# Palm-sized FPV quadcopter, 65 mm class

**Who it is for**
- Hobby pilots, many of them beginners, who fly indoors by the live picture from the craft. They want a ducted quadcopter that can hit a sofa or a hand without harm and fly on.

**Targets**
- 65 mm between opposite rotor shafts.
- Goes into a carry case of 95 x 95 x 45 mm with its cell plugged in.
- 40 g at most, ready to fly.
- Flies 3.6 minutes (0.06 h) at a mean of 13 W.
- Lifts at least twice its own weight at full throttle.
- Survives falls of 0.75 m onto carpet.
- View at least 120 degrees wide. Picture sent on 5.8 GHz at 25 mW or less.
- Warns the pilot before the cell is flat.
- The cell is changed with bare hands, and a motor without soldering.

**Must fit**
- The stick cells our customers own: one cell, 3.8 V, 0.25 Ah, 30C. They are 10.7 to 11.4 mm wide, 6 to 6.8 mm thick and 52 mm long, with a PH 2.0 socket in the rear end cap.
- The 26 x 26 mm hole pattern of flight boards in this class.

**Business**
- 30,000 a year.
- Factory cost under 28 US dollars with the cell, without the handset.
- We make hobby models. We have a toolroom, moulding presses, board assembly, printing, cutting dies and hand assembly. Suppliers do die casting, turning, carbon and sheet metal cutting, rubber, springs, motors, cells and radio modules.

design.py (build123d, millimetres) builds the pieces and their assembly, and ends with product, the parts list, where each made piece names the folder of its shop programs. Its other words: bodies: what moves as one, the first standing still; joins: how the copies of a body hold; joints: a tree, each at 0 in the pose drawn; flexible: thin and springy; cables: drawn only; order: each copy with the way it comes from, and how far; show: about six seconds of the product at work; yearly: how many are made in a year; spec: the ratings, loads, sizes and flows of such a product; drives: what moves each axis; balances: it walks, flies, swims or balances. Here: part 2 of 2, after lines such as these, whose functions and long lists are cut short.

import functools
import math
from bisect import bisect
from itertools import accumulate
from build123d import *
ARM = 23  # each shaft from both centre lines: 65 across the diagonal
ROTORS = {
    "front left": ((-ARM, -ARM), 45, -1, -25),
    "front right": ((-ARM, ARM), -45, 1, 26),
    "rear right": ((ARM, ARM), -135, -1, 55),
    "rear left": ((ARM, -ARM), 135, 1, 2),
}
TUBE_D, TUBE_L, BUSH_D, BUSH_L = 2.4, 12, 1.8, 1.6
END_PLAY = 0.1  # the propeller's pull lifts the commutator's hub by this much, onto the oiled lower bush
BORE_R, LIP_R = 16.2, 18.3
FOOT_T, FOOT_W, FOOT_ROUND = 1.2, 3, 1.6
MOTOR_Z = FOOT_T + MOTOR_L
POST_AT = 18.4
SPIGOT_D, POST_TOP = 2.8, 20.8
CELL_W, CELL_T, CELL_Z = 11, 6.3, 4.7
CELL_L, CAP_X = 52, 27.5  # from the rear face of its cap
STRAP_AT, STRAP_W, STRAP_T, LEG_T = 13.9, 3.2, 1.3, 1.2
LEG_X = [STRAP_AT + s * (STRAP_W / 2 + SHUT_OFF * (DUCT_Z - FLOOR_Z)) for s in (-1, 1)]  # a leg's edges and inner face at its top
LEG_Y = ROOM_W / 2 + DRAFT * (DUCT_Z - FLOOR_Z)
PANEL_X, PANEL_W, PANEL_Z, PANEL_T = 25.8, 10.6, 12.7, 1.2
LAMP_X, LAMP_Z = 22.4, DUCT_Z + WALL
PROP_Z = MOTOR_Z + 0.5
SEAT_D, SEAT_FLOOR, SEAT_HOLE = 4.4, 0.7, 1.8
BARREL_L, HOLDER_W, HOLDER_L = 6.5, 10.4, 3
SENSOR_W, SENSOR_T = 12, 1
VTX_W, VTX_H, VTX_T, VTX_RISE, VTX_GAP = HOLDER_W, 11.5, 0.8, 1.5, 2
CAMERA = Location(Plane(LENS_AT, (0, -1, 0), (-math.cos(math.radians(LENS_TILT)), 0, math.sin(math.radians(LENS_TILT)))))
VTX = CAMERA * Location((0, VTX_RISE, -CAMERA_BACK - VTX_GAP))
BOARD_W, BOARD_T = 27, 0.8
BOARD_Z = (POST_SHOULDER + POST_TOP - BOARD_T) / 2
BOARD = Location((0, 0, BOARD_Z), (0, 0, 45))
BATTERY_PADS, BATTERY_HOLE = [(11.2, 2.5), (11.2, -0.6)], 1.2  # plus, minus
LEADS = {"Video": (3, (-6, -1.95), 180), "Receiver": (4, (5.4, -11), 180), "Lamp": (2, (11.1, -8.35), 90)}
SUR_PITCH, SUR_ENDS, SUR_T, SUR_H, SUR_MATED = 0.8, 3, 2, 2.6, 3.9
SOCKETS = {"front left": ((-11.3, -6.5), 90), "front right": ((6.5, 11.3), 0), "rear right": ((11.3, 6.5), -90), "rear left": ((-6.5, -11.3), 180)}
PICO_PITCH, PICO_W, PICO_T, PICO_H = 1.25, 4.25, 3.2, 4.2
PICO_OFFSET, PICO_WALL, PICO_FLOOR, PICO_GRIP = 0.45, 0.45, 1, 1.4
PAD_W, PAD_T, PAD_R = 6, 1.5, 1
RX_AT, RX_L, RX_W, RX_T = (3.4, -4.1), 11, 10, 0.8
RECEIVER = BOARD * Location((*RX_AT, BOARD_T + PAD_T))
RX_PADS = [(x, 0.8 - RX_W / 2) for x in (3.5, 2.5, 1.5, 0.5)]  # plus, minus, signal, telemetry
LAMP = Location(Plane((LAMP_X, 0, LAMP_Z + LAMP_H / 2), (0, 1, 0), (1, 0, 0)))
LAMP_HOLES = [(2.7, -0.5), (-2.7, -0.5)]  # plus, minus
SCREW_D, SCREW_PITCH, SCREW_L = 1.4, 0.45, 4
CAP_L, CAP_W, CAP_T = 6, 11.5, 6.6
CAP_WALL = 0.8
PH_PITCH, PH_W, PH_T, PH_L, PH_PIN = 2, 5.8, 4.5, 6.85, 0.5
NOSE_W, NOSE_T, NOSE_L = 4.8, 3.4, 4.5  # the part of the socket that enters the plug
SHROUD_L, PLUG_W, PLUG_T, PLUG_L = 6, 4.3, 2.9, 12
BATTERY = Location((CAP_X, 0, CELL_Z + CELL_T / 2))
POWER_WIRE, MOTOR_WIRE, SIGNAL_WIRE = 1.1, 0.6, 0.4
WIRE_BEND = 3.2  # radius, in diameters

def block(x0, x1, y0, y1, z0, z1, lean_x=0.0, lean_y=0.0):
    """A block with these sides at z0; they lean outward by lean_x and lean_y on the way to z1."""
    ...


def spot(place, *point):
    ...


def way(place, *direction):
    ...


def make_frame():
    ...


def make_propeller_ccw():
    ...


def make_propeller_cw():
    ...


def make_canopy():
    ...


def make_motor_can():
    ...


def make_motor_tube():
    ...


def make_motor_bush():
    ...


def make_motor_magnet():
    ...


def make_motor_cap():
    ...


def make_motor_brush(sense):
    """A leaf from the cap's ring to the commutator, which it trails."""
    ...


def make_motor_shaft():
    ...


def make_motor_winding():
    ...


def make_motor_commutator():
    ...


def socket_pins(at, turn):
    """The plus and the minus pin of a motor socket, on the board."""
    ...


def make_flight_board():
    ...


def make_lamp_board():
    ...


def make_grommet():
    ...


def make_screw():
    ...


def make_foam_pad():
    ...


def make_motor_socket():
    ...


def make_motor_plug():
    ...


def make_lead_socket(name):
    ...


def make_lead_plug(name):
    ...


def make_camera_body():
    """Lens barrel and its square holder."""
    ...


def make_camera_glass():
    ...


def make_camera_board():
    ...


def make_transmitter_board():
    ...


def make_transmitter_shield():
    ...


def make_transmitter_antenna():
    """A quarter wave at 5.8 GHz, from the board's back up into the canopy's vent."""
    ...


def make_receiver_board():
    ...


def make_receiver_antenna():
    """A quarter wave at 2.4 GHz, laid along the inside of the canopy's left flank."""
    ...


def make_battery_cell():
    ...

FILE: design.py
def make_battery_cap():
    with BuildPart() as cap:
        add(block(-CAP_L, 0, -CAP_W / 2, CAP_W / 2, -CAP_T / 2, CAP_T / 2))
        fillet(cap.edges().filter_by(Axis.X), 0.3)
        add(block(-CAP_L, -CAP_WALL, CAP_WALL - CAP_W / 2, CAP_W / 2 - CAP_WALL, CAP_WALL - CAP_T / 2, CAP_T / 2 - CAP_WALL), mode=Mode.SUBTRACT)
        add(block(-CAP_WALL, 0, -PH_W / 2, PH_W / 2, -PH_T / 2, PH_T / 2), mode=Mode.SUBTRACT)
    return cap.part


def socket_nose(grow=0.0):
    """What the plug's shroud takes in, with the key that lets it in one way only."""
    with BuildPart() as nose:
        add(block(0, NOSE_L, -NOSE_W / 2 - grow, NOSE_W / 2 + grow, -NOSE_T / 2 - grow, NOSE_T / 2 + grow))
        add(block(0, NOSE_L, -0.5, 0.5, 0, PH_T / 2))
    return nose.part


def contact_pins():
    with BuildPart() as pins:
        with BuildSketch(Plane.YZ.offset(NOSE_L)):
            with GridLocations(PH_PITCH, 1, 2, 1):
                Rectangle(PH_PIN, PH_PIN)
        extrude(amount=-3.4)
    return pins.part


def make_battery_socket():
    with BuildPart() as socket:
        add(block(NOSE_L - PH_L, 0, -PH_W / 2, PH_W / 2, -PH_T / 2, PH_T / 2))
        add(socket_nose(0.01))
        add(contact_pins(), mode=Mode.SUBTRACT)
    return socket.part


def make_power_plug():
    with BuildPart() as plug:
        add(block(0, SHROUD_L, -PH_W / 2, PH_W / 2, -PH_T / 2, PH_T / 2))
        add(block(SHROUD_L, PLUG_L, -PLUG_W / 2, PLUG_W / 2, -PLUG_T / 2, PLUG_T / 2))
        add(socket_nose(), mode=Mode.SUBTRACT)
        add(contact_pins())
        with BuildSketch(Plane.YZ.offset(PLUG_L)):
            with GridLocations(PH_PITCH, 1, 2, 1):
                Rectangle(1.4, 1.6)
        extrude(amount=-1, mode=Mode.SUBTRACT)
        with Locations((SHROUD_L + 1.8, 0, PLUG_T / 2)):
            with GridLocations(1, PH_PITCH, 1, 2):
                Box(1.4, 1, 0.8, mode=Mode.SUBTRACT)  # windows of the contacts' barbs
    return plug.part


# ---------------------------------------------------------------- wiring

UP, DOWN, AFT = Vector(0, 0, 1), Vector(0, 0, -1), Vector(1, 0, 0)


def cable(d, colour, points, directions):
    through = [["frame", [round(v, 3) for v in p], [round(v, 3) for v in t.normalized()]] for p, t in zip(points, directions)]
    return {"d": d, "finish": colour + " plastic", "through": through}


def bent(corners, radius):
    """The edges of a way that runs straight from corner to corner and is bent round each."""
    corners, edges = [Vector(corner) for corner in corners], []
    at = corners[0]
    for before, corner, after in zip(corners, corners[1:], corners[2:]):
        into, out = (corner - before).normalized(), (after - corner).normalized()
        cut = min(radius * math.tan(math.radians(into.get_angle(out) / 2)), (corner - at).length - 0.05, (after - corner).length - 0.05)
        edges += [Edge.make_line(at, corner - into * cut), Edge.make_tangent_arc(corner - into * cut, into, corner + out * cut)]
        at = corner + out * cut
    return [*edges, Edge.make_line(at, corners[-1])]


def wire(d, colour, *corners):
    edges = bent(corners, WIRE_BEND * d)
    stops = [(edges[0], 0), *((arc, t) for arc in edges[1::2] for t in (0.1, 0.5, 0.9)), (edges[-1], 1)]
    return cable(d, colour, [edge @ t for edge, t in stops], [edge % t for edge, t in stops])


def twisted_pair(d, colours, corners, radius, marks):
    """Two wires round one way. marks: a place on the way, the first wire's offset there, and the turns since the last mark."""
    line = Wire(bent(corners, radius))
    steps, side, frames, keys = round(line.length / (1.6 * d)), marks[0][1], [], []
    for i in range(steps + 1):
        ahead = line % (i / steps)
        side = (side - ahead * side.dot(ahead)).normalized()
        frames.append((line @ (i / steps), side, ahead.cross(side)))
    for place, offset, turns in marks:
        i = min(range(steps + 1), key=lambda k: (frames[k][0] - place).length)
        aim = keys[-1][1] + math.tau * turns if keys else 0
        keys.append((i, aim + math.remainder(math.atan2(offset.dot(frames[i][2]), offset.dot(frames[i][1])) - aim, math.tau), offset.length))
    offsets = [marks[0][1]]
    for (i0, angle0, spread0), (i1, angle1, spread1) in zip(keys, keys[1:]):
        for i in range(i0 + 1, i1 + 1):
            t = (1 - math.cos(math.pi * (i - i0) / (i1 - i0))) / 2
            angle = angle0 + (angle1 - angle0) * t
            offsets.append((frames[i][1] * math.cos(angle) + frames[i][2] * math.sin(angle)) * (spread0 + (spread1 - spread0) * t))
    pair = []
    for s, colour in zip((1, -1), colours):
        points = [frame[0] + offset * s for frame, offset in zip(frames, offsets)]
        pair.append(cable(d, colour, points, [line % 0, *(b - a for a, b in zip(points, points[2:])), line % 1]))
    return pair


def motor_leads(name):
    """Out of the rear cap beside the foot, up the socket, under the inner spoke and into the plug from below."""
    (x, y), inward, sense, _ = ROTORS[name]
    rotor, side, lay = Location((x, y, 0), (0, 0, inward)), math.copysign(1, x * y), 0.53 * MOTOR_WIRE
    plus, minus = (spot(BOARD, *pin, -PICO_H - PICO_GRIP) for pin in socket_pins(*SOCKETS[name]))
    plug, low, across = (plus + minus) / 2, FOOT_T / 2, way(rotor, 0, lay, 0)
    start, climb, hang = spot(rotor, 2.2, 0, FOOT_T), spot(rotor, 5.9, 0, 4), plug + Vector(math.copysign(4.6, x), 0, -2.8)
    corners = [start, spot(rotor, 3.2, 0, low), spot(rotor, 6.2, 0, low), spot(rotor, 5.3, 0, 10), spot(rotor, 8.8, -0.5 * side, 14.2), spot(rotor, 13.5, -1.7 * side, 14.4),
               hang, plug + DOWN * 2.8, plug]
    marks = [(start, across, 0), (climb, across, 0), (hang, UP.cross(AFT) * math.copysign(lay, (plus - minus).Y), 2), (plug, (plus - minus) / 2, 0)]
    return twisted_pair(MOTOR_WIRE, ("red", "blue") if sense < 0 else ("white", "black"), corners, 2.7, marks)


def power_leads():
    """From the plug in a loop, twisted, flat under the tail panel, round the cradle's leg and up to the board."""
    plus, minus = (spot(BOARD, *pad, 0) for pad in BATTERY_PADS)
    start, pads, flat = spot(BATTERY, PLUG_L - 1, 0, 0), (plus + minus) / 2, Vector(0, 0.53 * POWER_WIRE, 0)
    gap = (PANEL_Z + CELL_Z + (CELL_T + CAP_T) / 2) / 2
    loop, panel, inside = start + Vector(4, 5, 6.2), Vector(CAP_X, 3, gap), Vector(PANEL_X - 3, 3, gap)
    leg = Vector(LEG_X[1], LEG_Y + LEG_T + 1.6, 12.6)
    corners = [start, start + AFT * 4, loop, loop + Vector(-6.5, -0.8, -0.6), panel + AFT * 2, inside - AFT, leg + AFT, Vector(pads.X, leg.Y + 0.7, leg.Z), pads]
    marks = [(start, Vector(0, -PH_PITCH / 2, 0), 0), (panel, flat, 1.5), (inside, flat, 0), (leg, flat, 0), (pads, (plus - minus) / 2, 0)]
    # the cell's own leads under its cap
    tabs = [wire(POWER_WIRE, colour, spot(BATTERY, -CAP_L, s * PH_PITCH / 2, 0), spot(BATTERY, NOSE_L - PH_L, s * PH_PITCH / 2, 0)) for s, colour in ((-1, "red"), (1, "black"))]
    return twisted_pair(POWER_WIRE, ("red", "black"), corners, 4.2, marks) + tabs


def plugged(name, colours):
    """Each wire's colour, and where it leaves its way of the plug."""
    ways = LEADS[name][0]
    return [(colour, spot(LEAD_PLUGS[name], (i - (ways - 1) / 2) * SUR_PITCH, 0, SUR_MATED)) for i, colour in enumerate(colours) if colour]


def signal_leads():
    leads, back, pads = [], way(VTX, 0, 0, -1), VTX_H / 2 - 1.1
    for (colour, start), across in zip(plugged("Video", ("black", None, "red")), (1.4, 2.3)):  # in a loop that lets it be plugged with the canopy held up
        end, side = spot(VTX, across, pads - 1.7, -VTX_T), -3 - across
        loop = [(7, side, start.Z + 2), (7, side, start.Z + 6.2)]
        leads.append(wire(SIGNAL_WIRE, colour, start, start + UP * 2, *loop, end + back * 3, end))
    for colour, across in zip(("black", "red", "yellow"), (-2.2, -0.9, 0.4)):  # camera to transmitter, as the unit comes
        face, over, behind = VTX_GAP + SENSOR_T / 2, pads + 2.6, -VTX_T - 1.5
        turns = [(HOLDER_W / 2 - VTX_RISE, face), (over, face), (over, behind), (pads, behind), (pads, -VTX_T)]
        leads.append(wire(SIGNAL_WIRE, colour, *(spot(VTX, across, *turn) for turn in turns)))
    for (colour, start), pad in zip(plugged("Receiver", ("red", "black", "white", "yellow")), RX_PADS):
        end = spot(RECEIVER, *pad, RX_T)
        leads.append(wire(SIGNAL_WIRE, colour, start, start + UP * 2.4, (end.X, end.Y, start.Z + 2.4), end))
    for (colour, start), hole in zip(plugged("Lamp", ("black", "red")), LAMP_HOLES[::-1]):  # over the tail screw and down in front of the lamp board
        end, top, drop = spot(LAMP, *hole, 0), start.Z + 1.4, LAMP_X - 1.5
        leads.append(wire(SIGNAL_WIRE, colour, start, (start.X, start.Y, top), (drop, end.Y, top - 0.6), (drop, end.Y, end.Z), end))
    return leads


HANDS = {"CW": -1, "CCW": 1}
MOTORS = {hand: [Location((*at, MOTOR_Z), (0, 0, inward)) for at, inward, sense, _ in ROTORS.values() if sense == HANDS[hand]] for hand in HANDS}
PROPELLERS = [(sense, Location((*at, PROP_Z), (0, 0, angle))) for at, _, sense, angle in ROTORS.values()]
PLUGS = [BOARD * Location((*at, 0), (0, 0, turn)) for at, turn in SOCKETS.values()]
LEAD_PLUGS = {name: BOARD * Location((*at, BOARD_T), (0, 0, turn)) for name, (_, at, turn) in LEADS.items()}

if __name__ == "__main__":
    can, tube, bush, magnet, cap = make_motor_can(), make_motor_tube(), make_motor_bush(), make_motor_magnet(), make_motor_cap()
    shaft, winding, commutator = make_motor_shaft(), make_motor_winding(), make_motor_commutator()
    socket, plug, grommet, screw = make_motor_socket(), make_motor_plug(), make_grommet(), make_screw()
    brush_cw, brush_ccw = (make_motor_brush(sense) for sense in HANDS.values())
    assembly = Compound(children=[
        Location() * make_frame(),  # Frame-1
        Location() * make_canopy(),  # Canopy-1
        *[place * make_propeller_cw() for sense, place in PROPELLERS if sense < 0],  # Propeller CW
        *[place * make_propeller_ccw() for sense, place in PROPELLERS if sense > 0],  # Propeller CCW
        *[place * can for place in MOTORS["CW"]],  # Motor can CW
        *[place * tube for place in MOTORS["CW"]],  # Motor bearing tube CW
        *[place * Location((0, 0, z)) * bush for place in MOTORS["CW"] for z in (0, BUSH_L - TUBE_L)],  # Motor bush CW
        *[place * magnet for place in MOTORS["CW"]],  # Motor magnet CW
        *[place * cap for place in MOTORS["CW"]],  # Motor rear cap CW
        *[place * Rotation(0, 0, turn) * brush_cw for place in MOTORS["CW"] for turn in (0, 180)],  # Motor brush CW
        *[place * shaft for place in MOTORS["CW"]],  # Motor shaft CW
        *[place * winding for place in MOTORS["CW"]],  # Motor winding CW
        *[place * commutator for place in MOTORS["CW"]],  # Motor commutator CW
        *[place * can for place in MOTORS["CCW"]],  # Motor can CCW
        *[place * tube for place in MOTORS["CCW"]],  # Motor bearing tube CCW
        *[place * Location((0, 0, z)) * bush for place in MOTORS["CCW"] for z in (0, BUSH_L - TUBE_L)],  # Motor bush CCW
        *[place * magnet for place in MOTORS["CCW"]],  # Motor magnet CCW
        *[place * cap for place in MOTORS["CCW"]],  # Motor rear cap CCW
        *[place * Rotation(0, 0, turn) * brush_ccw for place in MOTORS["CCW"] for turn in (0, 180)],  # Motor brush CCW
        *[place * shaft for place in MOTORS["CCW"]],  # Motor shaft CCW
        *[place * winding for place in MOTORS["CCW"]],  # Motor winding CCW
        *[place * commutator for place in MOTORS["CCW"]],  # Motor commutator CCW
        BOARD * make_flight_board(),  # Flight board-1
        *[place * socket for place in PLUGS],  # Motor socket
        *[place * plug for place in PLUGS],  # Motor plug
        LEAD_PLUGS["Video"] * make_lead_socket("Video"),  # Video socket-1
        LEAD_PLUGS["Video"] * make_lead_plug("Video"),  # Video plug-1
        LEAD_PLUGS["Receiver"] * make_lead_socket("Receiver"),  # Receiver socket-1
        LEAD_PLUGS["Receiver"] * make_lead_plug("Receiver"),  # Receiver plug-1
        LEAD_PLUGS["Lamp"] * make_lead_socket("Lamp"),  # Lamp socket-1
        LEAD_PLUGS["Lamp"] * make_lead_plug("Lamp"),  # Lamp plug-1
        *[place * Location((0, 0, BOARD_Z + BOARD_T / 2)) * grommet for place in PolarLocations(POST_AT, 4)],  # Grommet
        *[Location((s * POST_AT, 0, POST_TOP)) * screw for s in (-1, 1)],  # Screw
        *[Location((0, s * POST_AT, POST_TOP + SEAT_FLOOR)) * screw for s in (-1, 1)],  # Screw
        LAMP * make_lamp_board(),  # Lamp board-1
        CAMERA * make_camera_body(),  # Camera lens barrel-1
        CAMERA * make_camera_glass(),  # Camera lens glass-1
        CAMERA * make_camera_board(),  # Camera sensor board-1
        VTX * make_transmitter_board(),  # Video transmitter-1
        VTX * make_transmitter_shield(),  # Video transmitter shield-1
        VTX * make_transmitter_antenna(),  # Video antenna-1
        RECEIVER * Location((0, 0, -PAD_T)) * make_foam_pad(),  # Foam pad-1
        RECEIVER * make_receiver_board(),  # Receiver-1
        RECEIVER * make_receiver_antenna(),  # Receiver antenna-1
        BATTERY * make_battery_cell(),  # Battery cell-1
        BATTERY * make_battery_cap(),  # Battery cap-1
        BATTERY * make_battery_socket(),  # Battery socket-1
        BATTERY * make_power_plug(),  # Power plug-1
    ])

# The motors are two articles: the drivers cannot reverse, so each motor is built and wired for its sense, and takes the propeller of the same hand
MOTOR = {hand: f"coreless brushed motor 7 x 16, {words}, shaft 0.8, end play {END_PLAY}, 3.8 V, 1.9 A, 17600 KV, 66900 rpm"
         for hand, words in (("CW", "clockwise, red and blue leads"), ("CCW", "anticlockwise, white and black leads"))}
MOTOR_PARTS = {  # material, finish, grams
    "can": ("steel, nickel plated", "nickel", 0.85),
    "bearing tube": ("brass", "brass", 0.18),
    "bush": ("sintered bronze", "bronze", 0.02),
    "magnet": ("neodymium", "steel", 1.05),
    "rear cap": ("PBT-GF30", "white plastic", 0.06),
    "brush": ("silver-palladium", "silver", 0.002),
    "shaft": ("stainless steel", "steel", 0.08),
    "winding": ("copper", "copper", 0.62),
    "commutator": ("PBT-GF30 with silver segments", "black plastic", 0.04),
}
CAMERA_UNIT = "FPV camera with video transmitter, ready wired, 800 TVL, 150 degree lens, 5.8 GHz, 25 mW, 16 channels, 5 V, 0.9 W"
RADIO = "micro receiver module 2.4 GHz, serial output and telemetry input, 5 V, 0.1 W"
CELL = "lithium polymer battery 1S 3.8 V 0.25 Ah 30C, stick, with PH 2.0 socket"
FITTED = dict(zip(ROTORS, (("CW", 1), ("CCW", 1), ("CW", 2), ("CCW", 2))))  # hand and copy of each rotor's motor and propeller


def copy_at(rotor, piece):
    hand, i = FITTED[rotor]
    return f"{piece} {hand}-{i}"


def motor_copies(rotor, moving):
    if moving:
        return [copy_at(rotor, "Motor " + part) for part in ("shaft", "winding", "commutator")]
    hand, i = FITTED[rotor]
    return [*(copy_at(rotor, "Motor " + part) for part in ("can", "bearing tube", "magnet", "rear cap")),
            *(f"Motor {part} {hand}-{2 * i - k}" for part in ("bush", "brush") for k in (1, 0))]


def copies(name, count):
    return [f"{name}-{i + 1}" for i in range(count)]


product = {
    "name": "Micro FPV quadcopter drone",
    "yearly": 30000,
    "pieces": {
        "Frame": {"folder": "frame", "material": "PP", "finish": "#f0eef0 plastic"},
        "Canopy": {"folder": "canopy", "material": "PP", "finish": "#f01808 plastic"},
        "Propeller CW": {"folder": "propeller_cw", "material": "PA6", "finish": "#f01808 plastic"},
        "Propeller CCW": {"folder": "propeller_ccw", "material": "PA6", "finish": "#f01808 plastic"},
        "Flight board": {"folder": "flight_board", "material": "FR4", "finish": "#401014 plastic"},
        "Lamp board": {"folder": "lamp_board", "material": "FR4", "finish": "white plastic"},
        "Foam pad": {"folder": "foam_pad", "material": "foam", "finish": "black foam"},
        **{f"Motor {part} {hand}": {"bought": MOTOR[hand], "material": material, "finish": finish, "grams": grams}
           for hand in HANDS for part, (material, finish, grams) in MOTOR_PARTS.items()},
        "Motor socket": {"bought": "Molex PicoBlade 53047-0210 socket, 2 pins, 1.25 pitch", "material": "nylon", "finish": "white plastic", "grams": 0.06},
        "Motor plug": {"bought": "Molex PicoBlade 51021-0200 plug, 2 pins, 1.25 pitch", "material": "nylon", "finish": "white plastic", "grams": 0.05},
        **{name + " socket": {"bought": f"JST SUR BM0{ways}B-SURS-TF socket, {ways} pins, 0.8 pitch", "material": "nylon", "finish": "white plastic", "grams": 0.03}
           for name, (ways, *_) in LEADS.items()},
        **{name + " plug": {"bought": f"JST SUR 0{ways}SUR-32S plug, {ways} pins, 0.8 pitch", "material": "nylon", "finish": "white plastic", "grams": 0.02}
           for name, (ways, *_) in LEADS.items()},
        "Grommet": {"bought": "silicone damping grommet 4.7 x 2.9 for a 0.8 board", "material": "silicone", "finish": "black rubber", "grams": 0.03},
        "Screw": {"bought": "thread-forming screw for plastics 1.4 x 4, washer head, cross recess", "material": "steel", "finish": "blackened steel", "grams": 0.1,
                  "threads": [{"male": True, "d": SCREW_D, "pitch": -SCREW_PITCH, "from": [0, 0, 0], "to": [0, 0, -SCREW_L]}]},
        "Camera lens barrel": {"bought": CAMERA_UNIT, "material": "PC", "finish": "black plastic", "grams": 1.3},
        "Camera lens glass": {"bought": CAMERA_UNIT, "material": "glass", "finish": "clear", "grams": 0.1},
        "Camera sensor board": {"bought": CAMERA_UNIT, "material": "FR4", "finish": "black plastic", "grams": 0.6},
        "Video transmitter": {"bought": CAMERA_UNIT, "material": "FR4", "finish": "#401014 plastic", "grams": 0.8},
        "Video transmitter shield": {"bought": CAMERA_UNIT, "material": "nickel silver", "finish": "nickel", "grams": 0.3},
        "Video antenna": {"bought": CAMERA_UNIT, "material": "insulated copper wire", "finish": "red plastic", "grams": 0.02, "flexible": True},
        "Receiver": {"bought": RADIO, "material": "FR4", "finish": "black plastic", "grams": 0.8},
        "Receiver antenna": {"bought": RADIO, "material": "insulated copper wire", "finish": "red plastic", "grams": 0.04},
        "Battery cell": {"bought": CELL, "material": "foil pouch, lithium polymer", "finish": "silver foil", "grams": 6.2},
        "Battery cap": {"bought": CELL, "material": "ABS", "finish": "black plastic", "grams": 0.4},
        "Battery socket": {"bought": CELL, "material": "nylon", "finish": "white plastic", "grams": 0.2},
        "Power plug": {"bought": "PH 2.0 power plug, 2 solid pins", "material": "nylon", "finish": "white plastic", "grams": 0.2},
    },
    "bodies": {"frame": ["Frame-1"], **{name + " rotor": [copy_at(name, "Propeller"), *motor_copies(name, True)] for name in ROTORS}},
    "joins": [
        *([copy_at(name, "Motor can"), "Frame-1", "press"] for name in ROTORS),
        *([copy_at(name, "Propeller"), copy_at(name, "Motor shaft"), "press"] for name in ROTORS),
        *([socket, "Flight board-1", "solder"] for socket in (*copies("Motor socket", 4), *(name + " socket-1" for name in LEADS))),
        ["Camera sensor board-1", "Canopy-1", "snap"],
        # The camera's maker glues the glass in and solders the transmitter on
        ["Camera lens glass-1", "Camera lens barrel-1", "glue"],
        ["Video transmitter-1", "Camera sensor board-1", "solder"],
        ["Video transmitter shield-1", "Video transmitter-1", "solder"],
        ["Video antenna-1", "Video transmitter-1", "solder"],
        # The plugs are pushed in by hand and held by their contact springs, not by tight housings
        *([plug, socket, "press"] for plug, socket in zip(copies("Motor plug", 4), copies("Motor socket", 4))),
        *([name + " plug-1", name + " socket-1", "press"] for name in LEADS),
        ["Power plug-1", "Battery socket-1", "press"],
        # The pad is double-sided foam tape, and peels off for a repair
        ["Foam pad-1", "Flight board-1", "glue"],
        ["Receiver-1", "Foam pad-1", "glue"],
        # The cell slides in and out by hand: two spring tongues clamp it against the cradle's roof with some 4.5 N each
        ["Battery cell-1", "Frame-1", "clamp"],
        # The tongues lift the cap in front of the frame's hook; a finger presses it down again
        ["Battery cap-1", "Frame-1", "snap"],
        # The battery's maker tapes the cap on, and traps the socket in it
        ["Battery cap-1", "Battery cell-1", "glue"],
        ["Battery socket-1", "Battery cap-1", "glue"],
    ],
    "joints": [{"name": name, "type": "hinge", "on": "frame", "moves": name + " rotor", "at": [*at, MOTOR_Z], "axis": [0, 0, sense]}
               for name, (at, _, sense, _) in ROTORS.items()],
    # 0.54 mN m an ampere: 1.9 A rated, about 4.5 A stalled; 45,000 rpm with the propeller on a full cell
    "drives": [{"joint": name, "by": [copy_at(name, "Motor can"), copy_at(name, "Motor shaft")], "rated": 0.001, "peak": 0.0024, "speed": 270000} for name in ROTORS],
    "balances": True,  # in flight, by its gyro; at rest it stands on the four motor sockets
    # Rails. Battery: 3.8 V, 3.5 A in flight and 7.5 A at full throttle, where the controller holds it and it may sag to 3 V, by the plug, the red and black power leads
    #   and a 10 A fuse against a short on the board; pulling the plug is the hard stop. The cell has no protection circuit and is charged
    #   off the craft: the controller reads its voltage, sends it to the handset, flashes the tail lamp from 3.3 V and takes the throttle back from 3 V.
    #   After landing it disconnects the cell at 3 V, by a MOSFET behind the power leads.
    #   As on all such craft, the plugs carry more than their catalogue's steady current (PH 2 A, PicoBlade 1 A), for minutes and in moving air.
    #   Motors: battery rail, up to 1.9 A each, switched low side by one MOSFET each, by a twisted pair and a plug. A shunt measures each one's current:
    #   the controller cuts them all when one draws twice what its throttle calls for, for 0.2 s, as with a jammed propeller, when the craft
    #   stops following the gyro's loop, and on disarming or a lost link.
    #   5 V: 0.27 A from the board's step-up converter, which runs down to a cell of 2 V, behind a resettable fuse of 1 A. It feeds the camera
    #   and its transmitter (0.18 A, two wires, 3-way plug), the receiver (20 mA, 4-way plug: white brings the sticks, yellow takes the telemetry),
    #   the tail lamp (12 mA, switched low side, 2-way plug) and the logic.
    #   Logic: 3.0 V, 60 mA from the board's regulator, for the controller and the gyro.
    "cables": [*(lead for name in ROTORS for lead in motor_leads(name)), *power_leads(), *signal_leads()],
    "order": [
        {"put": ["Frame-1"]},
        {"group": "electronics", "steps": [
            {"put": ["Flight board-1"]},
            {"put": [name + " socket-1" for name in LEADS], "from": [0, 0, 1], "travel": 4},
            {"put": copies("Motor socket", 4), "from": [0, 0, -1], "travel": 4},
            *({"put": [f"Grommet-{i}"], "from": side, "travel": 6} for i, side in enumerate(([1, 0, 0], [0, 1, 0], [-1, 0, 0], [0, -1, 0]), 1)),
        ]},
        {"put": ["@electronics"], "from": [0, 0, 1], "travel": 10},
        {"put": ["Screw-1", "Screw-2"], "from": [0, 0, 1], "travel": 6},
        {"put": ["Lamp board-1", "Lamp plug-1"], "from": [0, 0, 1], "travel": 8},
        {"put": ["Foam pad-1"], "from": [0, 0, 1], "travel": 5},
        {"put": ["Receiver-1", "Receiver antenna-1", "Receiver plug-1"], "from": [0, 0, 1], "travel": 5},
        {"group": "hood", "steps": [
            {"put": ["Canopy-1"]},
            {"put": ["Camera lens barrel-1", "Camera lens glass-1", "Camera sensor board-1", "Video transmitter-1", "Video transmitter shield-1", "Video antenna-1"],
             "path": [list(way(CAMERA, 0, 0, -8)), [0, 0, -20]]},
        ]},
        {"put": ["Video plug-1"], "from": [0, 0, 1], "travel": 4},  # with the hood held up on its lead
        {"put": ["@hood"], "from": [0, 0, 1], "travel": 15},
        {"put": ["Screw-3", "Screw-4"], "from": [0, 0, 1], "travel": 8},
        *({"put": motor_copies(name, False) + motor_copies(name, True), "from": [0, 0, 1], "travel": 22} for name in ROTORS),
        {"put": copies("Motor plug", 4), "from": [0, 0, -1], "travel": 18},
        {"put": [copy_at(name, "Propeller") for name in ROTORS], "from": [0, 0, 1], "travel": 8},
        {"put": ["Battery cell-1", "Battery cap-1", "Battery socket-1"], "from": [1, 0, 0], "travel": 68},
        {"put": ["Power plug-1"], "from": [1, 0, 0], "travel": 8},
    ],
    "show": [
        {"light": True, "seconds": 0.5},
        {"move": dict.fromkeys(ROTORS, 360), "seconds": 1.5},
        {"move": dict.fromkeys(ROTORS, 2160), "seconds": 2, "steady": True},
        {"move": {name: 3240 if at[0] < 0 else 3960 for name, (at, *_) in ROTORS.items()}, "seconds": 1, "steady": True},
        {"move": {name: 5400 if sense < 0 else 4680 for name, (_, _, sense, _) in ROTORS.items()}, "seconds": 1, "steady": True},
    ],
    "spec": {"grams": 32.6, "size": [None, 2 * (ARM + LIP_R), None], "volts": 3.8, "watts": 13, "run_hours": 0.06},
}
